**Kick-off: ride-on floor scrubber that also drives itself**

A rental firm wants a scrubber-dryer for warehouses and car parks. It works alone at night, and by day a person can stand on it and drive. Its units go to a new site every few weeks, are driven into kerbs and racking, and come back dirty. We expect to build 300 a year, as a mid-priced machine.

What it must do:
- Scrub and dry a path of 810 mm in one pass, and collect loose grit as well: at least 7 L before emptying.
- Press on the floor with up to 1 kN.
- Carry at least 120 L of clean water, and room for all of it when dirty.
- Work 6 hours on a charge, on the fleet's 36 V system. A spent battery must be exchangeable on site.
- Travel at 5.5 km/h or more, and climb 12% ramps with a 100 kg driver and full clean water.
- Turn round in a 2.2 m aisle.

Limits: 1.8 m long, 1.25 m wide and 1.65 m high, so that it fits the vans and the driver sees over it; 500 kg empty, for the tail lifts. The driver's step is at most 300 mm high.

The firm's docking stations exist already. On the machine's centreline, their sprung charging contacts meet it 1,058 and 1,106 mm above the floor, and their water nozzle at 700 mm. Dirty water is drained by hand.

Site staff are untrained. Scrubbing tools, grit container and squeegee must come off without tools. Any stop button, or a touch at the front, must stop every drive. Water, detergent and grit reach everything low on the machine. It must satisfy IEC 60335-2-72.

**Design reasoning**

**1. Loads that size the machine**

Empty, it may weigh 500 kg; I plan for 450 kg. With about 140 kg of water and a driver it reaches 690 kg. As water moves from the clean tank to the dirty one, the load moves too. I take 3 kN on the front wheel as an estimate with the dirty tank full, and allow three times that for kerbs.

**2. Two rollers, because grit must go too**

Two discs could cover 810 mm, but they push grit aside, so a separate sweeper would have to run ahead. Two rollers, 150 mm in diameter and 810 mm long, turn against each other. They lift grit between them, and the rear one throws it into a bin. The bin holds 824 × 102 × 101 mm = 8.5 L, level with its front wall.

Each roller has a 650 W motor at 1,800 rpm and a 3:1 ribbed belt, which gives 10 N m at 600 rpm.

**3. One steered, driven wheel in front**

Two driven rear wheels would grip better with a driver aboard, but need two gearboxes and two brakes. The 12% ramp asks for them after all, in place of the front drive. One front unit that steers ±90° lets the machine pivot about the middle of its rear axle. The nose then sweeps 1.3 m and the swung squeegee 0.62 m, so it turns in 1.92 m.

- *Traction:* a bought 1,500 W wheel drive with brake, rated at 95 N m, 230 N m peak. A 12% ramp at 690 kg, with 2% rolling drag, takes 940 N × 0.125 m = 118 N m. That is a short-time load.
- *Steering:* turning on the spot takes about 3,000 N × 0.8 × 0.027 m = 65 N m. A 200 W servo, a 40:1 head and an 80:20 gear pair give 85 N m. Since self-driving needs this servo anyway, the hand wheel steers by wire, and no shaft has to pass the tank.
- *Fork:* one leg of 12 mm steel. The wheel's load stands 66 mm from the leg's middle: 198 N m on 160 × 12 mm is 52 MPa. A sideways skid at a friction of 0.8 adds 2,400 N × 284 mm, which makes 229 MPa: just under the yield of 235 MPa, so a kerb would bend it. It needs 25 mm: three times the load, at a kerb, then makes 3 × 229 × (12/25)² = 158 MPa. How so thick a leg joins its top plate, and how the screw heads and the drive's cables find room under the kingpin, has to be worked out.
- *Kingpin:* two 6210 bearings. Its 30 mm bore passes the drive's four cables on the steering axis, so they twist instead of swinging.

**4. Clean water in front and at the sides, dirty water over the drive wheel**

The dirty tank sits above the front wheel, so it adds grip as it fills; once the rear wheels drive, only the steering gains by that. Clean water fills a front tank and two side wings. A single saddle-shaped tank would wrap round the frame and need a complicated mould; three simpler tanks are joined by hoses.

All are rotomoulded in polyethylene. At 300 a year that needs no high-pressure tooling, and the walls survive knocks. The dirty tank has 10 mm walls and eight welded pipe braces, because the turbine draws up to 15 kPa. No brace ties the two flanks together; their crown and grooves must hold them, which needs a vacuum test. The other tanks have 7 mm.

**5. A frame that takes the knocks**

Two rails of 40 × 60 × 4 mm tube and two 6 mm side plates are welded into one frame. The 3 mm steel bumper hangs on the steering cradle, so a blow up to 185 mm above the floor bypasses the tanks. The mast with lidar and front camera bolts to the frame in slots of ±7 mm, which take up the moulded tank's tolerance at its upper ties.

**6. Pressing and lifting the deck**

Four parallel links guide the deck. An actuator turns a crank, which presses through a 15 N/mm spring, so the deck can follow the floor. The deck weighs about 64 kg (0.63 kN, estimated); 40 mm of compression adds 0.6 kN, 1.2 kN in all. Over a bump the spring reaches 0.77 kN before its stop, which asks 0.77 × 125/80 = 1.2 kN of the actuator; it has 3 kN. Lifted, the deck rises about 57 mm.

The deck's sheet is stainless steel, since it lives in detergent.

**7. Drying behind the wheels**

A curved squeegee about 1 m wide swings ±15° under a yoke. Ramps under the axle centre it as it rises, clear of the tyres. If it catches, it pulls out of open slots. Acetal end rollers meet the racking first.

**8. What site staff touch**

- Pull a plunger and the side skirt swings out like a gate. Behind each skirt is a roller's end door, and on the left also the bin, each on one knob.
- Two knobs free the squeegee; its hose pulls off.
- The battery slides out to the rear. A plunger stops it at 300 mm, where it still stands level. Its front lifting eyes then barely reach past the rear wall, so a sling is hard to hook in. A dropped battery could crush a foot: a roller trolley latched to the machine must take it instead, its rollers reaching over the platform to the battery's runners.
- The platform is 250 mm high, with presence mats and a pedal.

**9. Power, wiring and stopping**

Twelve 200 Ah LiFePO4 cells hold 12 × 3.2 × 200 = 7.7 kWh. The computer and controllers lie on a shelf above the battery, away from spray. Power and signal cables run forward under the dirty tank. The suction hose passes a tunnel in the platform, where its last bend swings with the squeegee.

Both stop buttons and the bumper's safety edge break the coils of the main contactor and the stop relay. All drives lose power, and the traction brake closes. Switching pads in the same loop must cover the rest of the front, but leave the charging contacts, water port, lamps and cameras free; how far the machine runs on after a touch has to be tested.

**Making**

- Frame, mast, battery box: S235 tube and laser-cut sheet, welded and powder coated. No press tools at this volume.
- Deck, bin, squeegee beam: 304 sheet, laser-cut, bent and welded.
- Shafts, hubs, kingpin: turned; steering gears hobbed.
- Tanks and lid: rotomoulded with generous edge radii, then drilled in jigs. Their screws enter brass inserts in closed, welded bosses, so no screw hole opens into the water.
- Nose, pods, tail lamps: injection moulded with draft. Pedestal, console, flap: vacuum formed. Head lenses: printed.
- Blades and skirts: cut from natural rubber sheet.
- Bought: wheel drive, motors, actuators, turbine, wheels, brushes, cells, controllers, sensors, pump and valves.

**Assembly and service**

1. Weld and coat the frame; fit pump, electronics and actuators while it is open.
2. Fit kingpin housing, fork with wheel drive, then servo and pinion.
3. Fit deck links, bumper, front tank, dirty tank and turbine.
4. Build the deck aside, raise it onto its links, then hang the skirts.
5. Fit squeegee arm, rear wheels and beam.
6. Fit mast, wings, dash, hatch, lid and nose; slide in the battery.

The rear hatch opens onto the electronics.

**Check against the brief**

The model below still lacks the thicker fork, driven rear wheels, front pads, battery trolley, larger cells, slotted upper mast ties and lighter steel parts. All seven hold up its release.

| Target | Verdict |
|---|---|
| 810 mm path | Width met: rollers 810 mm, squeegee about 1 m; drying to be tested |
| Grit 7 L | Met: 8.5 L |
| 1 kN on the floor | Met by calculation: 1.2 kN, with the estimated deck mass |
| 120 L clean, all of it held dirty | About 140 L and 190 L estimated; to be tested by filling, and by draining through the hose on the right flank |
| 6 h at 36 V | Missed at full rating, else to be tested: it allows 1.28 kW on average; brushes and turbine at full rating draw 1.85 kW, or 4.2 h before traction. Traction adds about 350 W (690 kg, 2% drag, 6.5 km/h, 70% efficiency assumed) and the 24 V side up to 360 W, so the cells must grow to 2,560 × 6 / 38.4 = 400 Ah, and the box with them; whether it leaves room for the driver's legs has to be checked |
| Battery exchange | To be tested with the roller trolley, which has to bridge the platform |
| 5.5 km/h | Met with the front drive: 6.5 km/h; the rear drives must turn their 304 mm wheels at 96 rpm or more |
| 12% ramp | To be tested with the rear drives: at 740 kg they need 1.01 kN × 0.152 m = 153 N m together; with the front drive, torque suffices briefly, but grip is doubtful |
| 2.2 m aisle | Met: 1.92 m |
| 1.8 × 1.25 × 1.65 m | Met: 1.64 × 1.10 × 1.50 m, with the hand wheel's knob at the top |
| 500 kg | Missed with the changes: 450 kg, 49 kg for cells of 400 Ah, 5 kg for the fork and 42 − 21 = 21 kg for two drives like the front one in its place make 525 kg. Each rear drive needs only half the power and must weigh 12 kg at most: that makes 507 kg, so 7 kg and the weight of the pads and the larger battery box must still come off the steel parts |
| Step 300 mm | Met: 260 mm with the mats |
| Dock heights | Drawn at 1,058, 1,106 and 700 mm, but contacts and port hang on the mast, whose slots shift them by up to 7 mm: it must be set to these heights, and its upper ties slotted instead |
| No-tool removal | Met; new squeegee blades need a hex key |
| One stop for all drives | Buttons: met in the circuit, to be tested. Front touch: missed outside the safety edge, which covers only 126 to 148 mm above the floor |
| IEC 60335-2-72 | To be tested |
| Water, detergent and grit low down | Not shown: brush motors and roller bearings are sealed, but wheel drives and actuators need a protection class in their orders, then a spray test |
| Mid-priced | Not costed: parts, tools and labour have to be priced for 300 a year |

Weak spots, all still open:
- The driver stands 262 mm behind the rear axle and takes 1,000 × 262/985 = 266 N off the driven wheel. I estimate that 12% with driver and full water needs a friction of about 0.7, which a wet ramp may not give. The only brake is on that wheel, so the machine could slide back. Both rear wheels must be driven and braked instead: they carry about 5.4 kN there, so 940 N needs a friction of only 0.17. With no driver and the dirty tank full they carry 5.8 − 3.0 = 2.8 kN, and 0.8 kN needs 0.29, so that has to be tried on a wet ramp, uphill and down.
- At full pressure the brush motors cover a drag coefficient of only about 0.22, so rough floors need less pressure or stronger motors; the drag has to be measured.
- The end rollers stand 145 mm outside the brushes, so a strip along each wall stays unscrubbed. The firm has to say whether it may.
- At the pump's full 5 L/min, 140 L last 28 minutes. The dock can refill them, but the dirty tank is full after 190 L, so 6 hours alone allow only 0.53 L/min. Either that flow proves enough in a test, or the firm must name someone to drain the tank at night.

design.py (build123d, millimetres) builds the pieces and their assembly, and ends with product, the parts list, where each made piece names the folder of its shop programs. Its other words: bodies: what moves as one, the first standing still; joins: how the copies of a body hold; joints: a tree, each at 0 in the pose drawn; stops: copies that meet at the end of a range; loops: pins that close a linkage; couples: gears, screws, belts and cables; followers: pushed along until they touch; rolls: how it runs on the floor; springs: their two ends; cables: drawn only; order: each copy with the way it comes from, and how far; show: about six seconds of the product at work; along: threaded on before the wire is fixed; carries: the load of its use; yearly: how many are made in a year; spec: the ratings, loads, sizes and flows of such a product; drives: what moves each axis. Part 1 of 7:

FILE: design.py
import functools
import math

from build123d import *
from build123d.topology.three_d import BRepBuilderAPI_MakeSolid

# x points to the driver's left, y to the rear, z up.

# ---- Body
HALF_WIDTH, CROWN_Y, CROWN_Z, CROWN_PLAN_R, CROWN_UP_R = 436, 900, 380, 7500, 3600
TANK_WALL, RECOVERY_WALL = 7, 10  # the recovery tank bears the vacuum
TANK_EDGE, GROOVE_EDGE, POCKET_EDGE, RIB_EDGE, LID_EDGE = (12, 5.5), (10.2, 4.4), (11.6, 4.6), (14, 7.5), (10, 5.5)
RECOVERY_EDGE, RECOVERY_GROOVE_EDGE, RECESS_EDGE, RIB_FOOT_R = (14, 4.4), (13.2, 4), (0, 3), 5
BAND_Z, SEAM_Z, TOP_Z, SEAM_Y = 303, 495, 1200, 897
BAY_X = 276
GROOVE_Z, GROOVE_DEPTH, GROOVE_HALF, GROOVE_BEND_R, GROOVE_LEAN, GROOVE_FOOT_Y = 795, 20, 51, 150, 22, 520
NOSE_LEAN, NOSE_Y, NOSE_Z = 15, 75, 720
AXLE_Y, AXLE_Z = 1290, 152
ARCH_Z = 380
LID_Z, LID_WALL, LID_Y = 1150, 5, (464, 848)
GAP = 2
NOSE_WALL, NOSE_TOP_Z, PEAK_Z, PEAK_WALL, CONSOLE_WALL = 4.3, 1297, 1339, 3.45, 3.13
NOSE_SEAM = [(182, SEAM_Z), (176, 645), (126, 660), (116, NOSE_Z), (116 + (TOP_Z - NOSE_Z) * 0.268, TOP_Z)]
STEP_Z, STEP_X = 524, 152
RAIL_X = (230, 270)
BAND_GAP = 4  # for the shrinkage of the front tank, whose legs spring over the rails on four proud bosses
BAND_X, BAND_Y = RAIL_X[1] + BAND_GAP, 102
TAIL_Y, TAIL_LEAN, PLATFORM_Z = 1660, 14, 250
SHOULDER_Y, DASH_LEAN = 1119, 20.5
LAMP_Y, SKIRT_Z = 1514, 202
ARCH_R = 172
POCKET_X, POCKET_Y, POCKET_Z = 316, (1010, 1335), (726, 935)

# Facets of the left half: a point, and the direction in which the facet looks.
FRONT = ((0, 45, SEAM_Z), (0, -1, 0.035))
CHEEK_X, CHEEK_SLOPE = 170, 0.12
CORNER = ((350, 140, SEAM_Z), (0.84, -0.55, 0.05))
FRONT_BELT = ((0, 51, 670), (0, -0.9, 0.43))
CORNER_BELT = ((340, 140, 670), (0.8, -0.52, 0.23))
SLOPE = ((0, NOSE_Y, NOSE_Z), (0, -math.cos(math.radians(NOSE_LEAN)), math.sin(math.radians(NOSE_LEAN))))
SIDE = ((99, 241, TOP_Z), (0.83, -0.34, 0.445))
SHOULDER = ((350, 565, LID_Z), (0.59, -0.62, 0.52))
PEAK_FRONT = ((0, 200, 1186), (0, -1, 0.12))
PEAK_SIDE = ((99, 241, TOP_Z), (0.9, -0.34, 0.28))
PEAK_BACK = ((0, 456, TOP_Z), (0, 0.85, 0.53))
CONSOLE = [((0, 900, TOP_Z), (0, -1, 0.12)), ((222, 980, TOP_Z), (0.85, 0, 0.53)), ((0, 916, 1328), (0, 0.35, 0.94)), ((0, 1048, TOP_Z), (0, 0.962, 0.28))]
RIB = [(35, -119, 0), (6, -460, 0), (100, -455, 0), (160, -98, 0), (98, -140, 20), (52, -425, 16)]
FINGER_RECESS = ((262, 470), 550, 1133, 14)
BADGE = [(365, 659, 10), (438, 596, 10), (721, 965, 10), (648, 1028, 10)]
CONTACT_Y, PORT_Y, SPOT_Y, CAMERA_Y = 146, 46, 226, 88
CONTACT_BOSS, PORT_BOSS = (CONTACT_Y, 65, 1024, 1140, 0.6, 7.5), (PORT_Y, 46, 668, 737, 0.1, 5)
CAMERA_RECESS = [((0, CAMERA_Y, 0), (0, 1, 0)), ((0, CAMERA_Y, 638), (0, 0.07, 1)), ((0, CAMERA_Y, 592), (0, 0.82, -0.57)), ((76, CAMERA_Y, 638), (0.92, 0.25, 0.29))]


def sind(a):
    return math.sin(math.radians(a))


def cosd(a):
    return math.cos(math.radians(a))


def tand(a):
    return math.tan(math.radians(a))


def facet(row, inset=0, side=1):
    (x, y, z), (a, b, c) = row
    return Plane((side * x, y, z), z_dir=(side * a, b, c)).offset(-inset)


def trimmed(solid, rows, inset=0, sides=(1, -1)):
    """The solid, less all that lies beyond the facets."""
    for row in rows:
        for side in sides if row[1][0] else (1,):
            solid = solid.split(facet(row, inset, side), Keep.BOTTOM)
    return solid


def faceted(solid, triangles, inset):
    """The solid, less all that lies beyond the planes of the triangles."""
    for p, q, r in triangles:
        solid = solid.split(Plane(p, z_dir=(q - p).cross(r - p)).offset(-inset), Keep.BOTTOM)
    return solid


def block(x0, x1, y0, y1, z0, z1):
    return Solid.make_box(abs(x1 - x0), y1 - y0, z1 - z0, Plane((min(x0, x1), y0, z0)))


def outline(points, inset=0):
    """A polygon of (u, v) or (u, v, corner radius), anticlockwise or not, moved in by inset."""
    corners = [Vector(p[0], p[1]) for p in points]
    ways = [(b - a).normalized() for a, b in zip(corners, corners[1:] + corners[:1])]
    turn = math.copysign(1, sum(a.cross(b).Z for a, b in zip(corners, corners[1:] + corners[:1])))
    edges, ends = [], []
    for k, (corner, point) in enumerate(zip(corners, points)):
        a, b = ways[k - 1], ways[k]
        inward = Vector(0, 0, turn).cross(a + b) / (1 + a.dot(b))
        corner, convex = corner + inward * inset, math.copysign(1, a.cross(b).Z * turn)
        radius = max(point[2] - convex * inset, 0) if len(point) > 2 else 0
        half = math.radians(a.get_angle(b)) / 2
        start, end = corner - a * radius * math.tan(half), corner + b * radius * math.tan(half)
        if radius:
            edges.append(Edge.make_three_point_arc(start, corner + (b - a).normalized() * radius * (1 / math.cos(half) - 1), end))
        ends.append((start, end))
    edges += [Edge.make_line(a[1], b[0]) for a, b in zip(ends, ends[1:] + ends[:1]) if (a[1] - b[0]).length > 1e-6]
    face = Face(Wire(edges))
    return face if face.normal_at().Z > 0 else -face


def along_x(points, x0, x1, inset=0):
    """An outline of (y, z), extruded from x0 to x1."""
    return Solid.extrude(Plane.YZ.offset(x0) * outline(points, inset), (x1 - x0, 0, 0))


def along_y(points, y0, y1, inset=0):
    """An outline of (x, z), extruded from y0 to y1."""
    return Solid.extrude(Plane.XZ.offset(-y0) * outline(points, inset), (0, y1 - y0, 0))


def along_z(points, z0, z1, inset=0):
    """An outline of (x, y), extruded from z0 to z1."""
    return Solid.extrude(Plane.XY.offset(z0) * outline(points, inset), (0, 0, z1 - z0))


def both(half):
    """A symmetric outline from its half at +u."""
    return [*half, *((-p[0], *p[1:]) for p in reversed(half) if p[0])]


def rectangle(u0, u1, v0, v1, r=0):
    return [(u, v, r) if r else (u, v) for u, v in ((u0, v0), (u1, v0), (u1, v1), (u0, v1))]


def softened(solid, radius, least=30, where=lambda point: True, sense=1):
    """The solid with a fillet on each ridge (sense -1: valley) at which its surface turns by more than least."""
    beside = {}
    for face in solid.faces():
        for edge in face.edges():
            beside.setdefault(edge, []).append(face)
    ridges = []
    for edge, faces in beside.items():
        if len(faces) == 2 and where(edge @ 0.5):
            a, b = (face.normal_at(edge @ 0.5) for face in faces)
            if a.get_angle(b) > least and sense * a.cross(b).dot(edge % 0.5) > 0:
                ridges.append(edge)
    return solid.fillet(radius, ridges) if ridges and radius else solid


def one(shape):
    return max(shape.solids(), key=lambda s: s.volume)


def hollow(outer, room):
    """A closed shell: the outer body, with the room as its void."""
    maker = BRepBuilderAPI_MakeSolid(outer.shell().wrapped)
    void = room.shell().wrapped
    void.Reverse()
    maker.Add(void)
    return Solid(maker.Solid())


def flank_x(y, z):
    ring = CROWN_PLAN_R - CROWN_UP_R + math.sqrt(CROWN_UP_R**2 - (z - CROWN_Z) ** 2)
    return HALF_WIDTH - CROWN_PLAN_R + math.sqrt(ring**2 - (y - CROWN_Y) ** 2)


@functools.cache
def flank(inset, side=1):
    """All that lies inside one flank, which is crowned upright and in plan."""
    pivot = Axis((HALF_WIDTH - CROWN_PLAN_R, CROWN_Y, 0), (0, 0, 1))
    arc = [Vector(HALF_WIDTH - CROWN_UP_R + (CROWN_UP_R - inset) * cosd(a), CROWN_Y, CROWN_Z + (CROWN_UP_R - inset) * sind(a)) for a in (-5, 6, 17)]
    back = [Vector(-600, CROWN_Y, p.Z) for p in (arc[2], arc[0])]
    section = Face(Wire([Edge.make_three_point_arc(*arc), *Wire.make_polygon([arc[2], *back, arc[0]], close=False).edges()]))
    solid = Solid.revolve(section.rotate(pivot, -9), 18, pivot)
    return solid if side > 0 else solid.mirror(Plane.YZ)


def groove_y(z):
    return GROOVE_FOOT_Y + (z - BAND_Z) * tand(GROOVE_LEAN)


@functools.cache
def groove(inset, side=1):
    """The V groove: level along the wing, then a bend, then slanting down to the deck arch."""
    sweep_angle = 90 - GROOVE_LEAN
    bend_y = groove_y(GROOVE_Z) + GROOVE_BEND_R * tand(sweep_angle / 2)
    path = [(y, GROOVE_Z, 0) for y in (1650, 1500, 1350, 1200, 1080, 980, 910, 860)]
    path += [(bend_y - GROOVE_BEND_R * sind(a), GROOVE_Z - GROOVE_BEND_R * (1 - cosd(a)), a) for a in (sweep_angle * k / 4 for k in range(5))]
    path += [(groove_y(z), z, sweep_angle) for z in (660, 610, 540, 450, 340, 230)]
    rise = GROOVE_DEPTH / GROOVE_HALF
    sections = []
    for y, z, a in path:
        out = Vector(1, (y - CROWN_Y) / CROWN_PLAN_R, (z - CROWN_Z) / CROWN_UP_R).normalized()
        up = Vector(0, -sind(a), cosd(a))
        up = (up - out * up.dot(out)).normalized()
        vee = outline([(-GROOVE_DEPTH, 0, 4), (90 * rise - GROOVE_DEPTH, 90), (90 * rise - GROOVE_DEPTH, -90)], -inset)
        sections.append((Plane((flank_x(y, z), y, z), out, out.cross(up)) * vee).outer_wire())
    solid = Solid.make_loft(sections)
    return solid if side > 0 else solid.mirror(Plane.YZ)


def edge_radius(inset, radii=TANK_EDGE):
    """Tank edges, outside or inside the wall; the melt leaves inside corners a little fuller."""
    return radii[1] if inset else radii[0]


def on_facet(row, inset, point):
    return any(abs(facet(row, inset, side).to_local_coords(point).Z) < 0.01 for side in (1, -1))


def prow(front, side, radius, inset, z0, z1):
    """A block cut by a front facet and two side facets, with its two corners rounded. The band's front is bowed."""
    solid = block(-620, 620, -150, 700, z0, z1)
    if front is FRONT:
        (_, y, z), (_, _, lean) = FRONT
        plan = both([(CHEEK_X, y + (z0 - z) * lean, 500), (620, y + (z0 - z) * lean + (620 - CHEEK_X) * CHEEK_SLOPE), (620, 700)])
        solid = Solid.extrude(Plane.XY.offset(z0) * outline(plan, inset), Vector(0, lean, 1) * (z1 - z0))
    solid = trimmed(solid, [side] if front is FRONT else [front, side], inset)
    return softened(solid, radius - inset, 35, lambda p: z0 + 1 < p.Z < z1 - 1 and p.Y < 400 and p.Y > -149 and abs(p.X) < 600 and on_facet(side, inset, p))


def drain_way(out):
    """Points along the drain hose's channel in the right flank, so far out from the flank."""
    return [Vector(-flank_x(y, z) - lift - out, y, z) for y, z, lift in ((440, 240, 0), (440, 420, 0), (440, 600, 0), (442, 760, 0), (470, 860, 0), (545, 940, 0), (590, 990, 0), (615, 1040, 30), (630, 1080, 80))]


def drain_groove(inset):
    way = Edge.make_spline(drain_way(4))
    stations = [Plane(way @ t, (way % t).cross(Vector(0, 1, 0)), way % t) for t in (k / 25 for k in range(26))]
    return Solid.make_loft([Wire.make_circle(32 + inset, station) for station in stations])


@functools.cache
def front_tank_form(inset):
    solid = one(one(prow(FRONT, CORNER, 70, inset, 250, 600) & flank(inset)) & flank(inset, -1))
    solid = softened(solid, 30 - inset, 20, lambda p: 300 < p.Z < 550 and 150 < p.Y < 300)
    side_view = [(0, BAND_Z), (groove_y(BAND_Z) - 1, BAND_Z, 20), (groove_y(580) - 1, 580), (0, 580)]
    front_view = both([(STEP_X, STEP_Z, 16), (STEP_X + 16, SEAM_Z - GAP, 4), (500, SEAM_Z - GAP), (500, 200)])
    solid = one(one(solid & along_x(side_view, -500, 500, inset)) & along_y(front_view, 0, 700, inset))
    solid = one(solid - along_z(rectangle(-BAND_X, BAND_X, BAND_Y, 800, 6), 200, 600, -inset))
    solid = softened(solid, 20 - inset, 35, lambda p: p.Y > 560 and p.Z > 480 and 300 < abs(p.X) < 400)
    solid = softened(solid, edge_radius(inset), 35)
    solid = one(solid.cut(groove(inset), groove(inset, -1)))
    return with_drain_groove(softened(solid, edge_radius(inset, GROOVE_EDGE), 35), inset)


def tail_y(z):
    return TAIL_Y - (z - PLATFORM_Z) * tand(TAIL_LEAN)


@functools.cache
def wing_form(inset):
    top, apex = TOP_Z + 4, ARCH_R / cosd(57.5)
    side_view = [
        (groove_y(BAND_Z + 3) + 1, BAND_Z + 3, 20), (655, ARCH_Z, 60), (956, ARCH_Z, 25), (1069, 247, 22),
        (1145, 247, 22), (AXLE_Y + apex * cosd(82.5), AXLE_Z + apex * sind(82.5), ARCH_R), (1456.5, SKIRT_Z, 20),
        (LAMP_Y, SKIRT_Z, 16), (LAMP_Y, PLATFORM_Z + 3, 4), (TAIL_Y, PLATFORM_Z + 3, 16),
        (tail_y(GROOVE_Z - GROOVE_HALF), GROOVE_Z - GROOVE_HALF, 30), (tail_y(GROOVE_Z) - GROOVE_DEPTH, GROOVE_Z, 6), (tail_y(GROOVE_Z + GROOVE_HALF), GROOVE_Z + GROOVE_HALF, 30),
        (tail_y(1078), 1078, 24), (SHOULDER_Y, top, 60), (SEAM_Y + 1, top, 20), (SEAM_Y + 1, SEAM_Z - GAP, 100), (groove_y(SEAM_Z - GAP) + 1, SEAM_Z - GAP, 20),
    ]
    plan = [(BAY_X, 400), (BAY_X, 1560, 150), (BAY_X + 70, 1734), (500, 1734), (500, 400)]
    solid = one(one(along_x(side_view, 200, 480, inset) & along_z(plan, 100, 1300, inset)) & flank(inset))
    solid = softened(solid, edge_radius(inset), 35)
    return softened(one(solid - groove(inset)), edge_radius(inset, GROOVE_EDGE), 35)


@functools.cache
def upper_form(inset):
    """The light body, between the flanks and behind the facets of the nose."""
    solid = trimmed(block(-520, 520, 60, 1000, 450, 1300), [CORNER, CORNER_BELT], inset)
    for side in (1, -1):
        valley = block(side * 20, side * 900, -300, 1100, 400, 1350)
        for row in (SIDE, SHOULDER):
            valley = valley.split(facet(row, inset, side), Keep.TOP)
        valley = valley.fillet(80 + inset, [e for e in valley.edges() if all(abs(facet(row, inset, side).to_local_coords(e @ 0.5).Z) < 0.01 for row in (SIDE, SHOULDER))])
        solid = one(one(solid - valley) & flank(inset, side))
    return softened(solid, 25 - inset, 6, lambda p: 460 < p.Z < 1290 and 70 < p.Y < 990)


def rib(inset):
    """The keeled rib on the left side facet."""
    normal = facet(SIDE).z_dir
    frame = Plane(SIDE[0], Vector(0, 0, 1).cross(normal), normal)
    a, b, c, d, crest, toe = (Vector(p) for p in RIB)
    solid = faceted(block(-90, 290, -560, -20, -8 - inset, 40), ((a, b, crest), (b, c, toe), (c, d, crest), (d, a, crest)), inset)
    return frame * softened(solid, edge_radius(inset, RIB_EDGE), 15, lambda p: p.Z > -7 - inset)


def finger_recess(inset):
    """Under the lid's edge, on the left shoulder."""
    front, back, floor, depth = FINGER_RECESS
    room = block(100, 500, 300, back + inset, floor - inset, TOP_Z + 50).split(facet(SHOULDER, depth + inset), Keep.TOP)
    room = room.split(Plane(front, z_dir=Vector(0, 0, 1).cross(facet(SHOULDER).z_dir)).offset(-inset), Keep.TOP)
    return room.fillet(5 + inset, room.edges())


@functools.cache
def recovery_form(inset):
    (_, jog, chin, belt, top), low = NOSE_SEAM, SEAM_Z + 1
    side_view = [
        (NOSE_SEAM[0][0], low, 20), (SEAM_Y - 1, low, 98), (SEAM_Y - 1, TOP_Z, 16), (LID_Y[1] + GAP, TOP_Z, 16), (LID_Y[1] + GAP, LID_Z, 22),
        (LID_Y[0] + 28, LID_Z, 40), (LID_Y[0] - 4, TOP_Z, 16), (*top, 16), (*belt, 60), (*chin, 20), (*jog, 14),
    ]
    solid = one(upper_form(inset) & along_x(side_view, -500, 500, inset))
    solid = softened(solid, edge_radius(inset, RECOVERY_EDGE), 40)
    solid = one(solid.cut(groove(inset), groove(inset, -1)))
    solid = with_drain_groove(softened(solid, edge_radius(inset, RECOVERY_GROOVE_EDGE), 40), inset, RECOVERY_GROOVE_EDGE)
    solid = one(solid.cut(finger_recess(inset), finger_recess(inset).mirror(Plane.YZ)))
    badge = one(along_x(BADGE, 340, 460, 0.3 * inset) & flank(inset - 0.6))
    solid = one(solid.fuse(rib(inset), rib(inset).mirror(Plane.YZ), badge))
    solid = softened(solid, RIB_FOOT_R + inset, 15, lambda p: 130 < abs(p.X) < 380 and 150 < p.Y < 450 and 700 < p.Z < LID_Z, -1)
    return softened(solid, edge_radius(inset, RECESS_EDGE), 35, lambda p: 235 < abs(p.X) < 360 and 460 < p.Y < 575 and 1110 < p.Z < 1165)


@functools.cache
def lid_form(inset):
    low = LID_Z + 4
    side_view = [(LID_Y[0] + 30, low, 37), (LID_Y[1], low, 20), (LID_Y[1], TOP_Z + 6, 16), (LID_Y[0] - 4, TOP_Z + 6, 14)]
    return softened(one(upper_form(inset) & along_x(side_view, -500, 500, inset)), edge_radius(inset, LID_EDGE), 40)


@functools.cache
def side_tank_form(inset, side):
    """A wing, with the bevel round its wheel arch; the right one has a pocket."""
    solid = wing_form(inset)
    hub = Plane((flank_x(AXLE_Y, 300), AXLE_Y, AXLE_Z), z_dir=(1, (AXLE_Y - CROWN_Y) / CROWN_PLAN_R, 0))
    solid = one(solid - Solid.make_cone(ARCH_R - 20, ARCH_R + 80, 36, hub.offset(-20 - inset * 1.06)))
    if side < 0:
        pocket = along_x(rectangle(*POCKET_Y, *POCKET_Z, 32), POCKET_X - inset, 500, -inset)
        solid = one(solid - softened(pocket, 14 + inset, 35, lambda p: p.X < POCKET_X + 1))
        solid = softened(solid, edge_radius(inset, POCKET_EDGE), 45, lambda p: p.X > POCKET_X + 20 and POCKET_Y[0] - 20 < p.Y < POCKET_Y[1] + 20 and POCKET_Z[0] - 20 < p.Z < POCKET_Z[1] + 20)
    return solid if side > 0 else solid.mirror(Plane.YZ)


def with_drain_groove(solid, inset, radii=GROOVE_EDGE):
    return softened(one(solid - drain_groove(inset)), edge_radius(inset, radii), 40)


def drafted(points, y0, y1, lean, inset=0):
    """An outline of (x, z) at y0, which grows toward y1 by so many degrees a side."""
    grow = abs(y1 - y0) * tand(lean)
    return Solid.make_loft([(Plane.XZ.offset(-y) * outline(points, inset - g)).outer_wire() for y, g in ((y0, 0), (y1, grow))], ruled=True)


def shell_edge(inset):
    return 6.5 - inset


def peak(inset):
    return prow(PEAK_FRONT, PEAK_SIDE, 34, inset, 1100, 1380)


@functools.cache
def nose_skin(inset):
    """The plain nose, before its bosses and recesses."""
    solid = one(prow(SLOPE, SIDE, 52, inset, 440, 1240) + prow(FRONT_BELT, SIDE, 60, inset, 600, 760) + peak(inset))
    return one(trimmed(solid, [CORNER_BELT], inset) & prow(FRONT, CORNER, 70, inset, 420, 1400))


def boss(sizes, inset):
    y, half, low, high, ramp, edge = sizes
    rows = [((0, y, 0), (0, -1, 0)), ((half, y, 0), (1, -0.08, 0)), ((0, y, high), (0, -0.1, 1)), ((0, y, low), (0, -ramp, -0.5))]
    return softened(trimmed(block(-120, 120, y - 10, y + 85, low - 40, high + 30), rows, inset), edge - inset, 20, lambda p: p.Y < y + 80 and p.Z > low - 39)


@functools.cache
def nose_form(inset):
    solid, r = nose_skin(inset), shell_edge(inset)
    spot = drafted(both([(40, 1207, 7), (31, 1258, 7)]), SPOT_Y + inset, 170, 7, -inset)
    camera = softened(trimmed(block(-200, 200, 20, 150, 450, 700), CAMERA_RECESS, -inset), 5.5 + inset, 20, lambda p: p.Y > 21)
    spot = softened(spot, 5 + inset, 40, lambda p: p.Y > SPOT_Y - 1)
    solid = one(one(solid - spot) - camera)
    solid = softened(solid, r, 50, lambda p: abs(p.X) < 140 and 520 < p.Z < 650 and p.Y < 60)
    solid = softened(solid, r, 50, lambda p: abs(p.X) < 60 and 1190 < p.Z < 1275 and p.Y < SPOT_Y - 3)
    solid = softened(one(solid + boss(CONTACT_BOSS, inset)), 5 + inset, 10, lambda p: abs(p.X) < 80 and 1000 < p.Z < 1155, -1)
    return one((solid + boss(PORT_BOSS, inset)) & block(-500, 500, 0, 290 - inset, 460 + inset, 1330 - inset))


def nose_side_view(gap):
    """What lies behind the nose's rear edge."""
    (foot, jog, chin, belt, top) = NOSE_SEAM
    return along_x([(foot[0], 400), (*jog, 14), (*chin, 20), (*belt, 60), (*top, 60), (252, NOSE_TOP_Z, 26), (0, NOSE_TOP_Z + 4), (0, 1500), (900, 1500), (900, 400)], -600, 600, -gap)


@functools.cache
def pedestal_form(inset):
    solid = trimmed(peak(inset), [((0, 0, PEAK_Z), (0, 0, 1)), PEAK_BACK, ((0, 0, 1140), (0, 0, -1))], inset)
    return softened(solid, 9 - inset, 30, lambda p: p.Z > 1160)


@functools.cache
def console_form(inset):
    solid = trimmed(block(-300, 300, 800, 1150, 1150 + inset, 1400), CONSOLE, inset)
    return softened(solid, 8 - inset, 20, lambda p: p.Z > 1160)


# ---- Features that many pieces share
SIDES = (1, -1)
LEFT, RIGHT, REAR, FORE, UP, DOWN = (1, 0, 0), (-1, 0, 0), (0, 1, 0), (0, -1, 0), (0, 0, 1), (0, 0, -1)
CUT, COMMON, HERE = Mode.SUBTRACT, Mode.INTERSECT, Location()
CLEAR = {3: 3.4, 4: 4.5, 5: 5.5, 6: 6.6, 8: 9, 10: 11, 12: 13.5}  # ISO 273, medium
PITCH = {3: 0.5, 4: 0.7, 5: 0.8, 6: 1, 8: 1.25, 10: 1.5, 12: 1.75}
BEND = 1.5  # inside radius of a bend, in thicknesses
PIN, PIN_HOLE, PIN_BORE, BUSH_SEAT = 12, 12.3, 12.1, 14  # ISO 7379 pivots: in a cut hole, a reamed one, a bush


def seat(point, way, across=None):
    """A place on a face: its z looks out of the face."""
    return Plane(origin=point, x_dir=across, z_dir=way).location


def pairs(points, way):
    """Seats at the left, each followed by its twin at the right."""
    return [seat((s * x, y, z), (s * way[0], way[1], way[2])) for x, y, z in points for s in SIDES]


def circle_of(place, diameter, count, start=0):
    return [place * Rot(0, 0, start + 360 * k / count) * Pos(diameter / 2, 0) for k in range(count)]


def under(places, depth):
    return [place * Pos(0, 0, -depth) for place in places]


def behind(places, depth):
    """The seats on the far face of what is so thick."""
    return [place * Rot(180, 0, 0) for place in under(places, depth)]


def twins(x0, x1):
    """A flat piece that is drawn at the left, and its copy at the right."""
    return [HERE, Pos(-x0 - x1, 0, 0)]


def extrude_on(plane, points, z0, z1, mode=Mode.ADD, inset=0):
    plane = Plane(plane) if isinstance(plane, Location) else plane
    extrude(plane.offset(z0) * outline(points, inset), z1 - z0, dir=plane.z_dir, mode=mode)


def extrude_x(points, x0, x1, mode=Mode.ADD, inset=0):
    extrude_on(Plane.YZ, points, x0, x1, mode, inset)


def extrude_y(points, y0, y1, mode=Mode.ADD, inset=0):
    extrude_on(Plane.XZ, points, -y1, -y0, mode, inset)


def extrude_z(points, z0, z1, mode=Mode.ADD, inset=0):
    extrude_on(Plane.XY, points, z0, z1, mode, inset)


def rounds(places, diameter, z0, z1, mode=Mode.ADD):
    with Locations(*under(places, -z0)):
        Cylinder(diameter / 2, z1 - z0, align=(Align.CENTER, Align.CENTER, Align.MIN), mode=mode)


def tapers(places, d0, d1, z0, z1, mode=Mode.ADD):
    with Locations(*under(places, -z0)):
        Cone(d0 / 2, d1 / 2, z1 - z0, align=(Align.CENTER, Align.CENTER, Align.MIN), mode=mode)


def drill(places, diameter, depth=60, above=0):
    rounds(places, diameter, -depth, above, CUT)


def drill_x(points, diameter):
    """Holes at (y, z), right across the machine."""
    drill([seat((600, y, z), LEFT) for y, z in points], diameter, 1200)


def centred(width, height, r=0, at=(0, 0)):
    return rectangle(at[0] - width / 2, at[0] + width / 2, at[1] - height / 2, at[1] + height / 2, r)


def slot(a, b, width):
    a, b = Vector(a), Vector(b)
    run = (b - a).normalized() * width / 2
    side = Vector(0, 0, 1).cross(run)
    return [(p.X, p.Y, width / 2) for p in (a - run - side, b + run - side, b + run + side, a - run + side)]


def rounded(points, r):
    return [(*p, r) if len(p) == 2 else p for p in points]


def arc_slot(plane, radius, start, end, width):
    """Cuts a slot that runs about the plane's origin."""
    with BuildSketch(plane, mode=Mode.PRIVATE) as sketch:
        SlotArc(Edge.make_circle(radius, start_angle=start, end_angle=end), width)
    extrude(sketch.sketch, 30, both=True, mode=CUT)


def bent(line, t):
    """The section of a bent sheet: one face runs along the line, and the metal lies to its left."""
    corners = [Vector(p[0], p[1]) for p in line]
    ways = [(b - a).normalized() for a, b in zip(corners, corners[1:])]
    near, far = [], []
    for point, corner, a, b in zip(line, corners, ways[:1] + ways, ways + ways[-1:]):
        other = corner + Vector(0, 0, t).cross(a + b) / (1 + a.dot(b))
        r, turn = point[2] if len(point) > 2 else BEND * t, a.cross(b).Z
        radii = [(r + t,), (r,)][:: 1 if turn > 0 else -1] if abs(turn) > 1e-9 else [(), ()]
        near.append((corner.X, corner.Y, *radii[0]))
        far.append((other.X, other.Y, *radii[1]))
    return near + far[::-1]


def turned(profile, place=HERE, mode=Mode.ADD):
    """Revolves a profile of (diameter, z) or (diameter, z, chamfer) about the place's z."""
    corners, points = [Vector(p[0] / 2, p[1]) for p in profile], []
    for k, (corner, point) in enumerate(zip(corners, profile)):
        ends = [corner + (corners[j % len(corners)] - corner).normalized() * point[2] for j in (k - 1, k + 1)] if len(point) > 2 else [corner]
        points += [(p.X, p.Y) for p in ends]
    revolve(place * (Plane.XZ * outline(points)), Axis(place), mode=mode)


def tapped(places, d, depth, male=False, pitch=None):
    """The threads of a bought piece, from its seats inward."""
    return [{"male": male, "d": d, "pitch": pitch or PITCH[d], "from": list(a.position), "to": list(b.position)} for a, b in zip(places, under(places, depth))]


def spur_teeth(module, teeth, backlash):
    """The outline of an involute gear of 20 degrees, with a tooth on +x."""
    pitch_r = module * teeth / 2
    base_r, root_r, tip_r = pitch_r * cosd(20), pitch_r - 1.25 * module, pitch_r + module

    def half(r):
        angle = math.acos(base_r / max(r, base_r))
        return (math.pi * module - 2 * backlash) / (4 * pitch_r) + tand(20) - math.radians(20) - math.tan(angle) + angle

    def at(r, angle):
        return Vector(r * math.cos(angle), r * math.sin(angle))

    start_r = max(base_r, pitch_r - 0.85 * module)
    radii = [start_r + (tip_r - start_r) * k / 4 for k in range(5)]
    foot = half(start_r) + (0.27 + 1 / teeth) * module / root_r
    step, edges = 2 * math.pi / teeth, []
    for middle in (step * k for k in range(teeth)):
        for s in SIDES:
            edges.append(Edge.make_spline([at(r, middle + s * half(r)) for r in radii]))
            edges.append(Edge.make_three_point_arc(at(start_r, middle + s * half(start_r)), at(root_r + (0.12 + 0.4 / teeth) * module, middle + s * (foot - (0.19 + 0.4 / teeth) * module / root_r)), at(root_r, middle + s * foot)))
        edges.append(Edge.make_three_point_arc(*(at(tip_r, middle + s * half(tip_r)) for s in (-1, 0, 1))))
        edges.append(Edge.make_three_point_arc(*(at(root_r, middle + a) for a in (foot, step / 2, step - foot))))
    return Face(Wire(edges))


# ---- Standard parts
SOCKET_HEAD = {4: (7, 3), 5: (8.5, 4), 6: (10, 5), 8: (13, 6), 10: (16, 8), 12: (18, 10)}  # ISO 4762: head, key
BUTTON_HEAD = {3: (5.7, 1.65, 2), 4: (7.6, 2.2, 2.5), 5: (9.5, 2.75, 3), 6: (10.5, 3.3, 4), 8: (14, 4.4, 5)}  # ISO 7380: head, height, key
LOCK_NUT = {5: (8, 4.7, 6.2), 8: (13, 6.8, 9.2), 10: (16, 8.4, 11.4), 12: (18, 10.8, 14.4)}  # ISO 7040: flats, hexagon, height
WIDE_WASHER = {6: (6.4, 18, 1.6), 8: (8.4, 24, 2), 12: (13, 37, 3)}  # ISO 7093
SEAT_GRIP = 0.02  # ISO 15 outer rings in N7 seats
BEARINGS = {6004: (20, 42, 12), 6206: (30, 62, 16), 6210: (50, 90, 20)}  # ISO 15
CLINCH = {4: (5.4, 7.9, 2), 5: (6.4, 8.7, 2), 6: (8.7, 11, 4)}  # self-clinching nuts: hole, body, height
INSERTS = {6: (12, 12), 8: (14, 15)}  # blind tank inserts: outside, depth of thread
INSERT_BOSSES = {6: (17, 24), 8: (20, 30)}  # the spin-weld bosses round them: body, countersunk head
PLUNGERS = {6: (10, 6, 14, 20, 21, 6), 10: (16, 4, 22, 30, 30, 11)}  # index plungers by their pin: spigot, its length, body, length, knob, stroke


def hexagon(flats):
    return [(flats / 2 / cosd(30) * cosd(a), flats / 2 / cosd(30) * sind(a)) for a in range(0, 360, 60)]


@functools.cache
def socket_screw(d, length):
    head, key = SOCKET_HEAD[d]
    with BuildPart() as screw:
        turned([(0, -length), (d, -length, 0.5), (d, 0), (head, 0), (head, d, d / 10), (0, d)])
        extrude_z(hexagon(key), 0.45 * d, d, CUT)
    return screw.part


@functools.cache
def button_screw(d, length):
    head, height, key = BUTTON_HEAD[d]
    with BuildPart() as screw:
        turned([(0, -length), (d, -length, 0.4), (d, 0), (head, 0), (head, 0.15 * height), (0.8 * head, 0.65 * height), (1.25 * key, height), (0, height)])
        extrude_z(hexagon(key), 0.3 * height, height, CUT)
    return screw.part


@functools.cache
def sunk_screw(d, length):
    with BuildPart() as screw:
        turned([(0, -length), (d, -length, 0.5), (d, -0.62 * d), (2.24 * d, 0), (0, 0)])
        extrude_z(hexagon(0.6 * d), -0.4 * d, 0, CUT)
    return screw.part


@functools.cache
def shoulder_screw(length, shoulder=PIN, d=10, thread=16, head=(18, 9)):
    with BuildPart() as screw:
        turned([(0, -length - thread), (d, -length - thread, 0.6), (d, -length), (shoulder - 0.03, -length), (shoulder - 0.03, 0), (head[0], 0), (*head, 0.8), (0, head[1])])
        extrude_z(hexagon(shoulder / 2), 0.4 * head[1], head[1], CUT)
    return screw.part


@functools.cache
def lock_nut(d):
    flats, body, height = LOCK_NUT[d]
    with BuildPart() as nut:
        extrude_z(hexagon(flats), 0, body)
        turned([(0, body), (0.94 * flats, body), (0.8 * flats, height), (0, height)])
        rounds([HERE], d, 0, height, CUT)
    return nut.part


def hex_nut(d):
    flats, height, _ = LOCK_NUT[d]
    with BuildPart() as nut:
        extrude_z(hexagon(flats), 0, height)
        rounds([HERE], d, 0, height, CUT)
    return nut.part


@functools.cache
def clinch_nut(d):
    shank, body, height = CLINCH[d]
    with BuildPart() as nut:
        turned([(d, -0.9), (shank, -0.9), (shank, 0), (body, 0), (body, height), (d, height)])
    return nut.part


def stud(d, length):
    with BuildPart() as pin:
        turned([(0, 0), (d, 0), (d, length, 0.6), (0, length)])
    return pin.part


def edge_bush(hole, wall, bore):
    with BuildPart() as bush:
        turned([(bore, -wall), (hole, -wall), (hole, 0), (hole + 4, 0), (hole + 4, 1.5, 0.5), (bore, 1.5, 0.5)])
    return bush.part


@functools.cache
def plain_ring(bore, outside, height):
    with BuildPart() as ring:
        turned([(bore, 0), (outside, 0), (outside, height), (bore, height)])
    return ring.part


def bearing_ring(number, outer):
    bore, outside, width = BEARINGS[number]
    race, face = bore + 0.32 * (outside - bore) + 0.1 * outer, outside if outer else bore
    groove = width / 3 + 0.05 * outer
    with BuildPart() as ring:
        turned([(face, 0), (race, 0), (race, groove), (race - 2, groove), (race - 2, width - groove), (race, width - groove), (race, width), (face, width)])
    return ring.part


@functools.cache
def dowel(d, length):
    with BuildPart() as pin:
        turned([(0, 0), (d, 0, 0.6), (d, length, 0.6), (0, length)])
    return pin.part


def insert_skin(d):
    """(diameter, z) over a blind insert, with the groove that anchors it."""
    outside, depth = INSERTS[d]
    return [(0, -depth - 3), (outside, -depth - 3), (outside, -9), (outside - 2, -9), (outside - 2, -5), (outside, -5), (outside, 0)]


@functools.cache
def tank_insert(d):
    depth = INSERTS[d][1]
    with BuildPart() as insert:
        turned([*insert_skin(d), (d, 0), (d, -depth), (0, -depth)])
    return insert.part


@functools.cache
def insert_boss(d, collar=0):
    """Polyethylene that is moulded round the insert and closed behind it; it stands proud of the tank by its collar."""
    (body, head), end = INSERT_BOSSES[d], -INSERTS[d][1] - 6
    with BuildPart() as boss:
        turned([(0, end), (body, end, 1), (body, (body - head) / 2 - collar), *((head, z) for z in sorted({-collar, 0})), *insert_skin(d)[::-1]])
    return boss.part


@functools.cache
def plunger_sleeve(d):
    spigot, reach, body, length, _, _ = PLUNGERS[d]
    with BuildPart() as sleeve:
        turned([(d + 0.1, -length), (body, -length, 1), (body, -reach), (spigot, -reach), (spigot, 0, 0.5), (d + 0.1, 0)])
    return sleeve.part


@functools.cache
def plunger_pin(d):
    spigot, _, _, length, knob, stroke = PLUNGERS[d]
    end = -length - 2 * d - 2
    with BuildPart() as pin:
        turned([(0, end), (knob, end, 0.3 * d), (knob, end + d, 0.2 * d), (spigot, end + 1.4 * d), (spigot, -length), (d, -length), (d, stroke - 1, 1), (0, stroke - 1)])
    return pin.part


@functools.cache
def heat_insert(d, length):
    with BuildPart() as insert:
        turned([(d, -length), (d + 1, -length), (d + 1, 0), (d, 0)])
    return insert.part


@functools.cache
def panel_nut(d):
    with BuildPart() as nut:
        extrude_z(rounded(hexagon(d + 6), 3), 0, 5)
        rounds([HERE], d, 0, 5, CUT)
    return nut.part


def flanged_bush():
    with BuildPart() as bush:
        turned([(PIN + 0.05, 0), (20, 0), (20, 1), (BUSH_SEAT, 1), (BUSH_SEAT, 9.8, 0.4), (PIN + 0.05, 9.8)])
    return bush.part


@functools.cache
def star_knob(d, length, across, height):
    with BuildPart() as knob:
        turned([(0, -length), (d, -length, 0.5), (d, 0), (2.4 * d, 0), (2.4 * d, height / 3), (across, height / 2), (across, height, 1.5), (0, height)])
        rounds(circle_of(HERE, 1.15 * across, 6), 0.36 * across, 0, height, CUT)
    return knob.part


# ---- Chassis: a welded frame of tube and plate
RAIL_Y, RAIL_Z, TUBE_WALL, TUBE_R = (108, 1330), (436, 496), 4, 6
TUBE_W, TUBE_H = RAIL_X[1] - RAIL_X[0], RAIL_Z[1] - RAIL_Z[0]
TUBE_Z, CROSS_Y, LOW_TUBE = sum(RAIL_Z) / 2, (128, 895, 1310), (1100, 225)
PLATE_X, PLATE_FRONT_Y, BULKHEAD_Y, SHELF_Z, PARTITION_Y = (RAIL_X[1], BAY_X), 903, 1335, 785, 919
SHEET = 3
AXLE_TUBE, AXLE_HALF, WHEEL_X, WHEEL_WIDTH, COVER_D = (50, 5), 335, 345, 90, 240
STEER_Y, CRADLE_Z, CRADLE_T, CRADLE_Y = 305, 322, 8, (175, 435)
LUG_T, LUG_REACH, HANGER_REACH = 8, 70, (-70, -56)
LINK_X, LINK_FRONT, LINK_RUN, LINK_SPACING = (245, 253), (370, 230), (230, -25), 70
BRACKET_X = (LINK_X[0] - 1 - LUG_T, LINK_X[0] - 1)
CLEVIS_X, CRANK_LUG_X, YOKE_X, WINCH_X = 17, 27, 60, 37
RUNNER, RUNNER_X, RUNNER_Y = (40, 4), 221, (900, 1385)
DASH = Plane((0, SHOULDER_Y, TOP_Z), LEFT, (0, sind(DASH_LEAN), cosd(DASH_LEAN))).location
DASH_BARS = [Pos(0, 1085, TOP_Z), DASH * Pos(0, 210)]
DASH_SCREWS = [bar * Pos(s * 254, 0) for bar in DASH_BARS for s in SIDES]
BAND_BOLTS = pairs([(RAIL_X[0] - CRADLE_T, y, TUBE_Z) for y in (215, 395)], RIGHT)
TANK_BOLTS = pairs([(sum(RAIL_X) / 2, y, RAIL_Z[0]) for y in (250, 780)], DOWN)
WING_BOLTS = pairs([(PLATE_X[0], y, z) for y, z in ((720, 424), (1295, 390), (1302, 640), (975, 1172), (1302, 1060))], RIGHT)
MAST_T, SLEEVE_D = 4, 14
MAST_Y = CROSS_Y[0] - TUBE_W / 2 - MAST_T
MAST_FACE = Plane((0, MAST_Y, NOSE_Z), LEFT, SLOPE[1]).location
MAST_LUG_X, MAST_PLAY = (138, 222), 7  # the mast is set to the height of the moulded tank, in slots
MAST_BOLTS = pairs([(sum(MAST_LUG_X) / 2 + dx, MAST_Y, 555) for dx in (-25, 25)], FORE)
MAST_TIES, TIE_LENGTH = [MAST_FACE * Pos(s * 62, 425) for s in SIDES], (NOSE_SEAM[3][0] - MAST_Y) * cosd(NOSE_LEAN) - MAST_T
CRUSH_TUBES = under(BAND_BOLTS, CRADLE_T + TUBE_W)
TRAY_T, TRAY_Y, STANDPIPE_XY = 5, (515, 870), (-100, 700)
TRAY_TIES = [seat((0, y, RAIL_Z[1] - TRAY_T), DOWN) for y in (560, 740)]
SHELF_SLOT = rectangle(-180, 180, PARTITION_Y + 6, PARTITION_Y + 42, 12)
HANGER_T, STAY_T, STAY_Y = 6, 8, (231, 278)
BUMPER_BOLTS = pairs([(RAIL_X[0] + STAY_T, sum(STAY_Y) / 2, z) for z in (356, 416)], LEFT)
BALANCE, INLET, LOW_LEVEL, TAIL_LEAD, PLUMBING_Y = (1135, 282), (1035, 1145), (1130, 400), (1540, 226), 1250
TAIL_BUSHES, TAIL_WAY = pairs([(PLATE_X[0], *TAIL_LEAD)], RIGHT), 12
PLUMBING_HOLES = pairs([(PLATE_X[0] - 4, PLUMBING_Y + dy, 345) for dy in (-42, 42)], RIGHT)
PLUNGER, PLUNGER_STROKE = Pos(RUNNER_X - 22, 1360.5, RAIL_Z[1] + RUNNER[1]), PLUNGERS[10][-1]
MAT_X, MAT_Y, MAT_SIZE = 193, 1552, (155, 180)
MAT_LEADS = [Pos(s * MAT_X, MAT_Y - 70, PLATFORM_Z) for s in SIDES]
PEDAL, PEDAL_PIN, PEDAL_HEEL, PEDAL_TRAVEL = Pos(-MAT_X, 1400, PLATFORM_Z), (38, 14), 16, 15
PEDAL_HOLES, PEDAL_LEAD = [Pos(s * 38, -30, 4) for s in SIDES], PEDAL * Pos(0, -35)
TREADLE = PEDAL * Pos(0, *PEDAL_PIN) * Rot(-PEDAL_TRAVEL, 0, 0)
TREADLE_DROP = (PEDAL_PIN[1] - 4 - PEDAL_HEEL * sind(PEDAL_TRAVEL)) / cosd(PEDAL_TRAVEL)
TUNNEL_X, TUNNEL_Z, PLATFORM_Y = 111, (368, 321), 1655
HOSE_WINDOW = rectangle(4 - TUNNEL_X, TUNNEL_X - 4, 1440, PLATFORM_Y - 20, 20)  # the suction hose swings in it with the squeegee
RUNNER_Z, GLIDE = RAIL_Z[1] + RUNNER[1], (10, 1)
BATTERY_X, BATTERY_Y, BATTERY_Z = 216, (960, 1355), (RUNNER_Z + GLIDE[1], 763)
HOLD_DOWN_X = (196, 204)
BAY_WINDOW = rectangle(-250, 250, 798, 921, 10)


def square_tube(plane, z0, z1):
    extrude_on(plane, centred(TUBE_W, TUBE_H, TUBE_R), z0, z1)
    extrude_on(plane, centred(TUBE_W, TUBE_H, TUBE_R), z0, z1, CUT, TUBE_WALL)


def make_rail():
    with BuildPart() as rail:
        square_tube(Plane((sum(RAIL_X) / 2, 0, TUBE_Z), RIGHT, REAR), *RAIL_Y)
        drill(BAND_BOLTS + TANK_BOLTS, SLEEVE_D + 0.25)
    return rail.part


def make_cross_tube(half=RAIL_X[0]):
    with BuildPart() as tube:
        square_tube(Plane.YZ, -half, half)
    return tube.part


def make_low_tube():
    return make_cross_tube(PLATE_X[0])


def make_front_tube():
    with BuildPart() as tube:
        square_tube(Plane((0, CROSS_Y[0], TUBE_Z), REAR, LEFT), -RAIL_X[0], RAIL_X[0])
    return tube.part


def make_mast_lug():
    with BuildPart() as lug:
        extrude_y([(MAST_LUG_X[0], RAIL_Z[1]), (MAST_LUG_X[1], RAIL_Z[1]), (MAST_LUG_X[1], 574, 6), (MAST_LUG_X[0], 574, 6)], MAST_Y + MAST_T, MAST_Y + MAST_T + LUG_T)
        drill(MAST_BOLTS[::2], 8)
    return lug.part


def make_crush_tube(length):
    """Welded through a box tube or onto a sheet, so that a bolt clamps through solid steel."""
    return plain_ring(SLEEVE_D - 5, SLEEVE_D, length)


def make_tank_tray():
    """Bears the recovery tank's floor between the rails, and ties it down against the vacuum."""
    x, top = RAIL_X[0], RAIL_Z[1]
    with BuildPart() as tray:
        extrude_y(bent([(x, top - 36), (x, top), (-x, top), (-x, top - 36)], TRAY_T), *TRAY_Y)
        drill([Pos(*STANDPIPE_XY, top)], 60)
        drill(TRAY_TIES, CLEAR[8])
    return tray.part


def under_dash(y):
    return TOP_Z - SHEET / cosd(DASH_LEAN) - (y - SHOULDER_Y) * tand(DASH_LEAN)


def make_side_plate():
    sill, top = PLATFORM_Z - SHEET, TOP_Z - SHEET
    with BuildPart() as plate:
        extrude_x([
            (660, 388, 10), (1030, 388, 20), (1070, 185, 15), (1140, 185, 20), (1240, 112, 30), (1340, 112, 30), (1400, 206, 30), (1645, 206, 5), (1645, sill, 5),
            (BULKHEAD_Y, sill), (BULKHEAD_Y, under_dash(BULKHEAD_Y)), (SHOULDER_Y - SHEET * tand(DASH_LEAN / 2), top, BEND * SHEET), (PLATE_FRONT_Y, top, 5),
            (PLATE_FRONT_Y, RAIL_Z[1] - 2, 5), (660, RAIL_Z[1] - 2, 10),
        ], *PLATE_X)
        extrude_x(rectangle(965, 1272, 530, 750, 30), *PLATE_X, CUT)
        extrude_x(rounded([(965, 820), (1272, 820), (1272, 1095), (1130, 1150), (965, 1150)], 30), *PLATE_X, CUT)
        drill_x([(AXLE_Y, AXLE_Z)], AXLE_TUBE[0] + 0.3)
        drill_x([LOW_LEVEL], 34)
        drill_x([BALANCE], 48)
        drill_x([INLET], 58)
        drill_x([CRANK_PIVOT, RAM_PIN], 20)  # for the driver
        drill_x([TAIL_LEAD], TAIL_WAY)
        drill(WING_BOLTS, CLEAR[8])
        drill(PLUMBING_HOLES, 5)
    return plate.part


def make_axle_tube():
    return plain_ring(AXLE_TUBE[0] - 2 * AXLE_TUBE[1], AXLE_TUBE[0], 2 * AXLE_HALF)


def make_hanger_lug():
    """Drawn about the middle of the cross tube that it hangs on."""
    y, z = HANGER_REACH
    with BuildPart() as lug:
        extrude_x([(-TUBE_W / 2, 22), (-45, 22, 10), (y - 20, z + 10, 20), (y - 20, z - 20, 19), (y + 25, z - 20, 20), (-TUBE_W / 2, z + 10, 5)], 0, LUG_T)
        drill_x([HANGER_REACH], PIN_HOLE)
    return lug.part


def make_tube_lug():
    with BuildPart() as lug:
        extrude_x(both([(TUBE_W / 2 - 2, TUBE_H / 2), (TUBE_W / 2 - 2, TUBE_H / 2 + LUG_REACH + 18, 17)]), 0, LUG_T)
        drill_x([(0, TUBE_H / 2 + LUG_REACH)], PIN_HOLE)
    return lug.part


def make_link_bracket():
    y, z = LINK_FRONT
    with BuildPart() as bracket:
        extrude_x([(y - 50, RAIL_Z[0]), (y - 22, z + 90, 30), (y - 22, z - 22, 21), (y + 22, z - 22, 21), (y + 22, z + 90, 30), (y + 60, RAIL_Z[0])], *BRACKET_X)
        drill_x([(y, z), (y, z + LINK_SPACING)], 10)
    return bracket.part


def make_dash_bar():
    with BuildPart() as bar:
        extrude_z(centred(2 * PLATE_X[0], 30), -SHEET - 8, -SHEET)
        drill([DASH_BARS[0].inverse() * place for place in DASH_SCREWS[:2]], 6)
    return bar.part


def make_runner(side=1):
    """An angle that the battery slides on; the left one carries the plunger that locks it."""
    leg, wall = RUNNER
    z = RAIL_Z[1]
    with BuildPart() as runner:
        extrude_y([(side * (RUNNER_X - u), z + v) for u, v in ((0, 0), (leg, 0), (leg, wall), (wall, wall), (wall, leg), (0, leg))], *RUNNER_Y)
        if side > 0:
            drill([PLUNGER], 16)
    return runner.part


def make_battery_stop():
    with BuildPart() as stop:
        extrude_x(rectangle(BATTERY_Y[0] - 8, BATTERY_Y[0], RUNNER_Z, RUNNER_Z + 30), -BATTERY_X, BATTERY_X)
    return stop.part


def glide_tape():
    return block(-GLIDE[0] / 2, GLIDE[0] / 2, BATTERY_Y[0], RUNNER_Y[1], RUNNER_Z, BATTERY_Z[0])


def make_hold_down():
    """Under the shelf: the drawn-out battery tips up against it."""
    with BuildPart() as bar:
        extrude_x(rectangle(BATTERY_Y[0] + 10, BULKHEAD_Y, BATTERY_Z[1] + 1, SHELF_Z - SHEET), *HOLD_DOWN_X)
    return bar.part


def make_bulkhead():
    with BuildPart() as bulkhead:
        extrude_y(rectangle(-BAY_X, BAY_X, PLATFORM_Z, 950), BULKHEAD_Y, BULKHEAD_Y + 2)
        for window in (BAY_WINDOW, rectangle(-RUNNER_X - 6, RUNNER_X + 6, RAIL_Z[1] - 3, 779, 3), rectangle(-75, 75, 268, 356, 15)):
            extrude_y(window, BULKHEAD_Y, BULKHEAD_Y + 2, CUT)
    return bulkhead.part


def make_window_frame():
    with BuildPart() as frame:
        extrude_y(BAY_WINDOW, BULKHEAD_Y + 2, BULKHEAD_Y + 2 + SHEET, inset=-12)
        extrude_y(BAY_WINDOW, BULKHEAD_Y + 2, BULKHEAD_Y + 2 + SHEET, CUT)
    return frame.part

def make_platform():
    with BuildPart() as platform:
        extrude_x(bent([(PLATFORM_Y, 206), (PLATFORM_Y, PLATFORM_Z), (BULKHEAD_Y, PLATFORM_Z)], SHEET), -BAY_X, BAY_X)
        extrude_z(HOSE_WINDOW, 240, PLATFORM_Z, CUT)
        drill([*MAT_LEADS, PEDAL_LEAD], 10, SHEET)
        drill(on(PEDAL, PEDAL_HOLES), CLINCH[5][0], 10)
    return platform.part


def tunnel_line():
    return [(PLATFORM_Y - 8, PLATFORM_Z), (PLATFORM_Y - 8, TUNNEL_Z[1]), (BULKHEAD_Y + 2.4, TUNNEL_Z[0])]


def make_tunnel_top():
    with BuildPart() as top:
        extrude_x(bent(tunnel_line(), 2), 2 - TUNNEL_X, TUNNEL_X - 2)
    return top.part


def make_tunnel_side():
    foot, corner, head = tunnel_line()
    with BuildPart() as side:
        extrude_x([foot, (*corner, 5), head, (head[0], PLATFORM_Z)], TUNNEL_X - 2, TUNNEL_X)
    return side.part


def safety_mat():
    with BuildPart() as mat:
        extrude_z(centred(*MAT_SIZE, 8), 0, 10)
        for k in range(-3, 4):
            extrude_z(centred(135, 6, 0, (0, 21 * k)), 8.5, 10, CUT)
    return mat.part


def pedal_base():
    """The accelerator, under the right foot. As it is let up the drive brakes; at rest the spring brake closes."""
    y, z = PEDAL_PIN
    with BuildPart() as base:
        extrude_z(centred(92, 112, 6), 0, 4)
        extrude_z(centred(40, 24, 3, (0, -35)), 4, z - TREADLE_DROP)
        for s in SIDES:
            extrude_x([(y - 16, 4), (y + 16, 4), (y + 8, z + 8, 7), (y - 8, z + 8, 7)], *sorted((s * 31, s * 40)))
        rounds([seat((0, y, z), LEFT)], 6, -31, 31)
        drill(PEDAL_HOLES, CLEAR[5])
    return base.part


def pedal_treadle():
    with BuildPart() as treadle:
        extrude_x([(-92, -TREADLE_DROP), (PEDAL_HEEL, -TREADLE_DROP), (PEDAL_HEEL, 7, 4), (-92, 7, 4)], -30.7, 30.7)
        for k in range(6):
            extrude_z(centred(50, 5, 0, (0, -80 + 15 * k)), 5.5, 7, CUT)
        drill_x([(0, 0)], 6.1)
    return treadle.part


# ---- Rear wheels
REAR_HUBS = pairs([(WHEEL_X, AXLE_Y, AXLE_Z)], LEFT)
HUB_BEARINGS_Z, HUB_END = (4, 50), 66
HUB_BEARINGS = [hub * Pos(0, 0, z) for z in HUB_BEARINGS_Z for hub in REAR_HUBS]
COVER_HOLES = circle_of(Pos(0, 0, WHEEL_WIDTH), 210, 4)
COVER_SCREWS = [hub * hole for hub in REAR_HUBS for hole in COVER_HOLES]


def make_stub():
    end, bore = AXLE_HALF - WHEEL_X, AXLE_TUBE[0] - 2 * AXLE_TUBE[1]
    with BuildPart() as stub:
        turned([(0, end - 35), (bore - 0.2, end - 35, 1), (bore - 0.2, end), (AXLE_TUBE[0] - 2, end), (AXLE_TUBE[0] - 2, end + 7, 1), (38, end + 7), (38, HUB_BEARINGS_Z[0]),
                (30, HUB_BEARINGS_Z[0]), (30, HUB_END, 1), (12, HUB_END), (12, HUB_END - 30), (0, HUB_END - 30)])
    return stub.part


def rear_wheel():
    (inner, outer), seat_r = HUB_BEARINGS_Z, (BEARINGS[6206][1] - SEAT_GRIP) / 2
    with BuildPart() as wheel:
        revolve(Plane.XZ * outline([
            (seat_r, 0), (48, 0), (52, 22, 6), (112, 22, 6), (116, 0), (AXLE_Z, 0, 12), (AXLE_Z, WHEEL_WIDTH, 12), (COVER_D / 2 + 1, WHEEL_WIDTH), (COVER_D / 2 + 1, WHEEL_WIDTH - 2),
            (96, WHEEL_WIDTH - 2), (92, 45, 6), (52, 45, 6), (48, HUB_END + 2), (seat_r, HUB_END + 2), (seat_r, outer), (28, outer), (28, inner + 16), (seat_r, inner + 16),
        ]), Axis.Z)
        drill(COVER_HOLES, 5, 16)
    return wheel.part


def make_wheel_cover():
    with BuildPart() as cover:
        rounds([HERE], COVER_D, WHEEL_WIDTH - 2, WHEEL_WIDTH)
        drill(COVER_HOLES, CLEAR[5])
    return cover.part


# ---- Steering and traction
MODULE, GEAR_TEETH, PINION_TEETH, BACKLASH = 3, 80, 20, 0.15
FORK_Z, FORK_T, LEG_X, DRIVE_Z, DRIVE_WIDTH = 278, 12, 60, 125, 80
GEAR_Z, HOUSING_TOP, KINGPIN_BORE, KINGPIN_TOP = (300, 315), 410, 30, 436
WEB_Z = CRADLE_Z + CRADLE_T
STEER = Pos(0, STEER_Y, 0)
SERVO = Pos(-MODULE * (GEAR_TEETH + PINION_TEETH) / 2, STEER_Y, WEB_Z)
DRIVE = seat((0, STEER_Y, DRIVE_Z), LEFT, REAR)
KINGPIN_BEARINGS = [STEER * Pos(0, 0, z) for z in (CRADLE_Z, HOUSING_TOP - BEARINGS[6210][2])]
HOUSING_HOLES = circle_of(Pos(0, 0, WEB_Z + 12), 132, 6, 30)
FORK_HOLES = behind(circle_of(Pos(0, 0, FORK_Z), 88, 4, 45) + [Pos(0, s * 44, FORK_Z) for s in SIDES], 0)
DRIVE_HOLES = circle_of(Pos(0, 0, LEG_X + FORK_T), 152, 6)
WHEEL_HOLES = behind(circle_of(Pos(0, 0, -38), 84, 5), 0)
SERVO_HOLES = circle_of(Pos(0, 0, 10), 106, 4, 45)
READER_HOLES = [Rot(0, 0, s * 12) * Pos(50, 0, KINGPIN_TOP) for s in SIDES]
STOP_R, STOP_ANGLE = 100, 97
GEAR_STOP = Pos(STOP_R, 0, GEAR_Z[1] - 10)
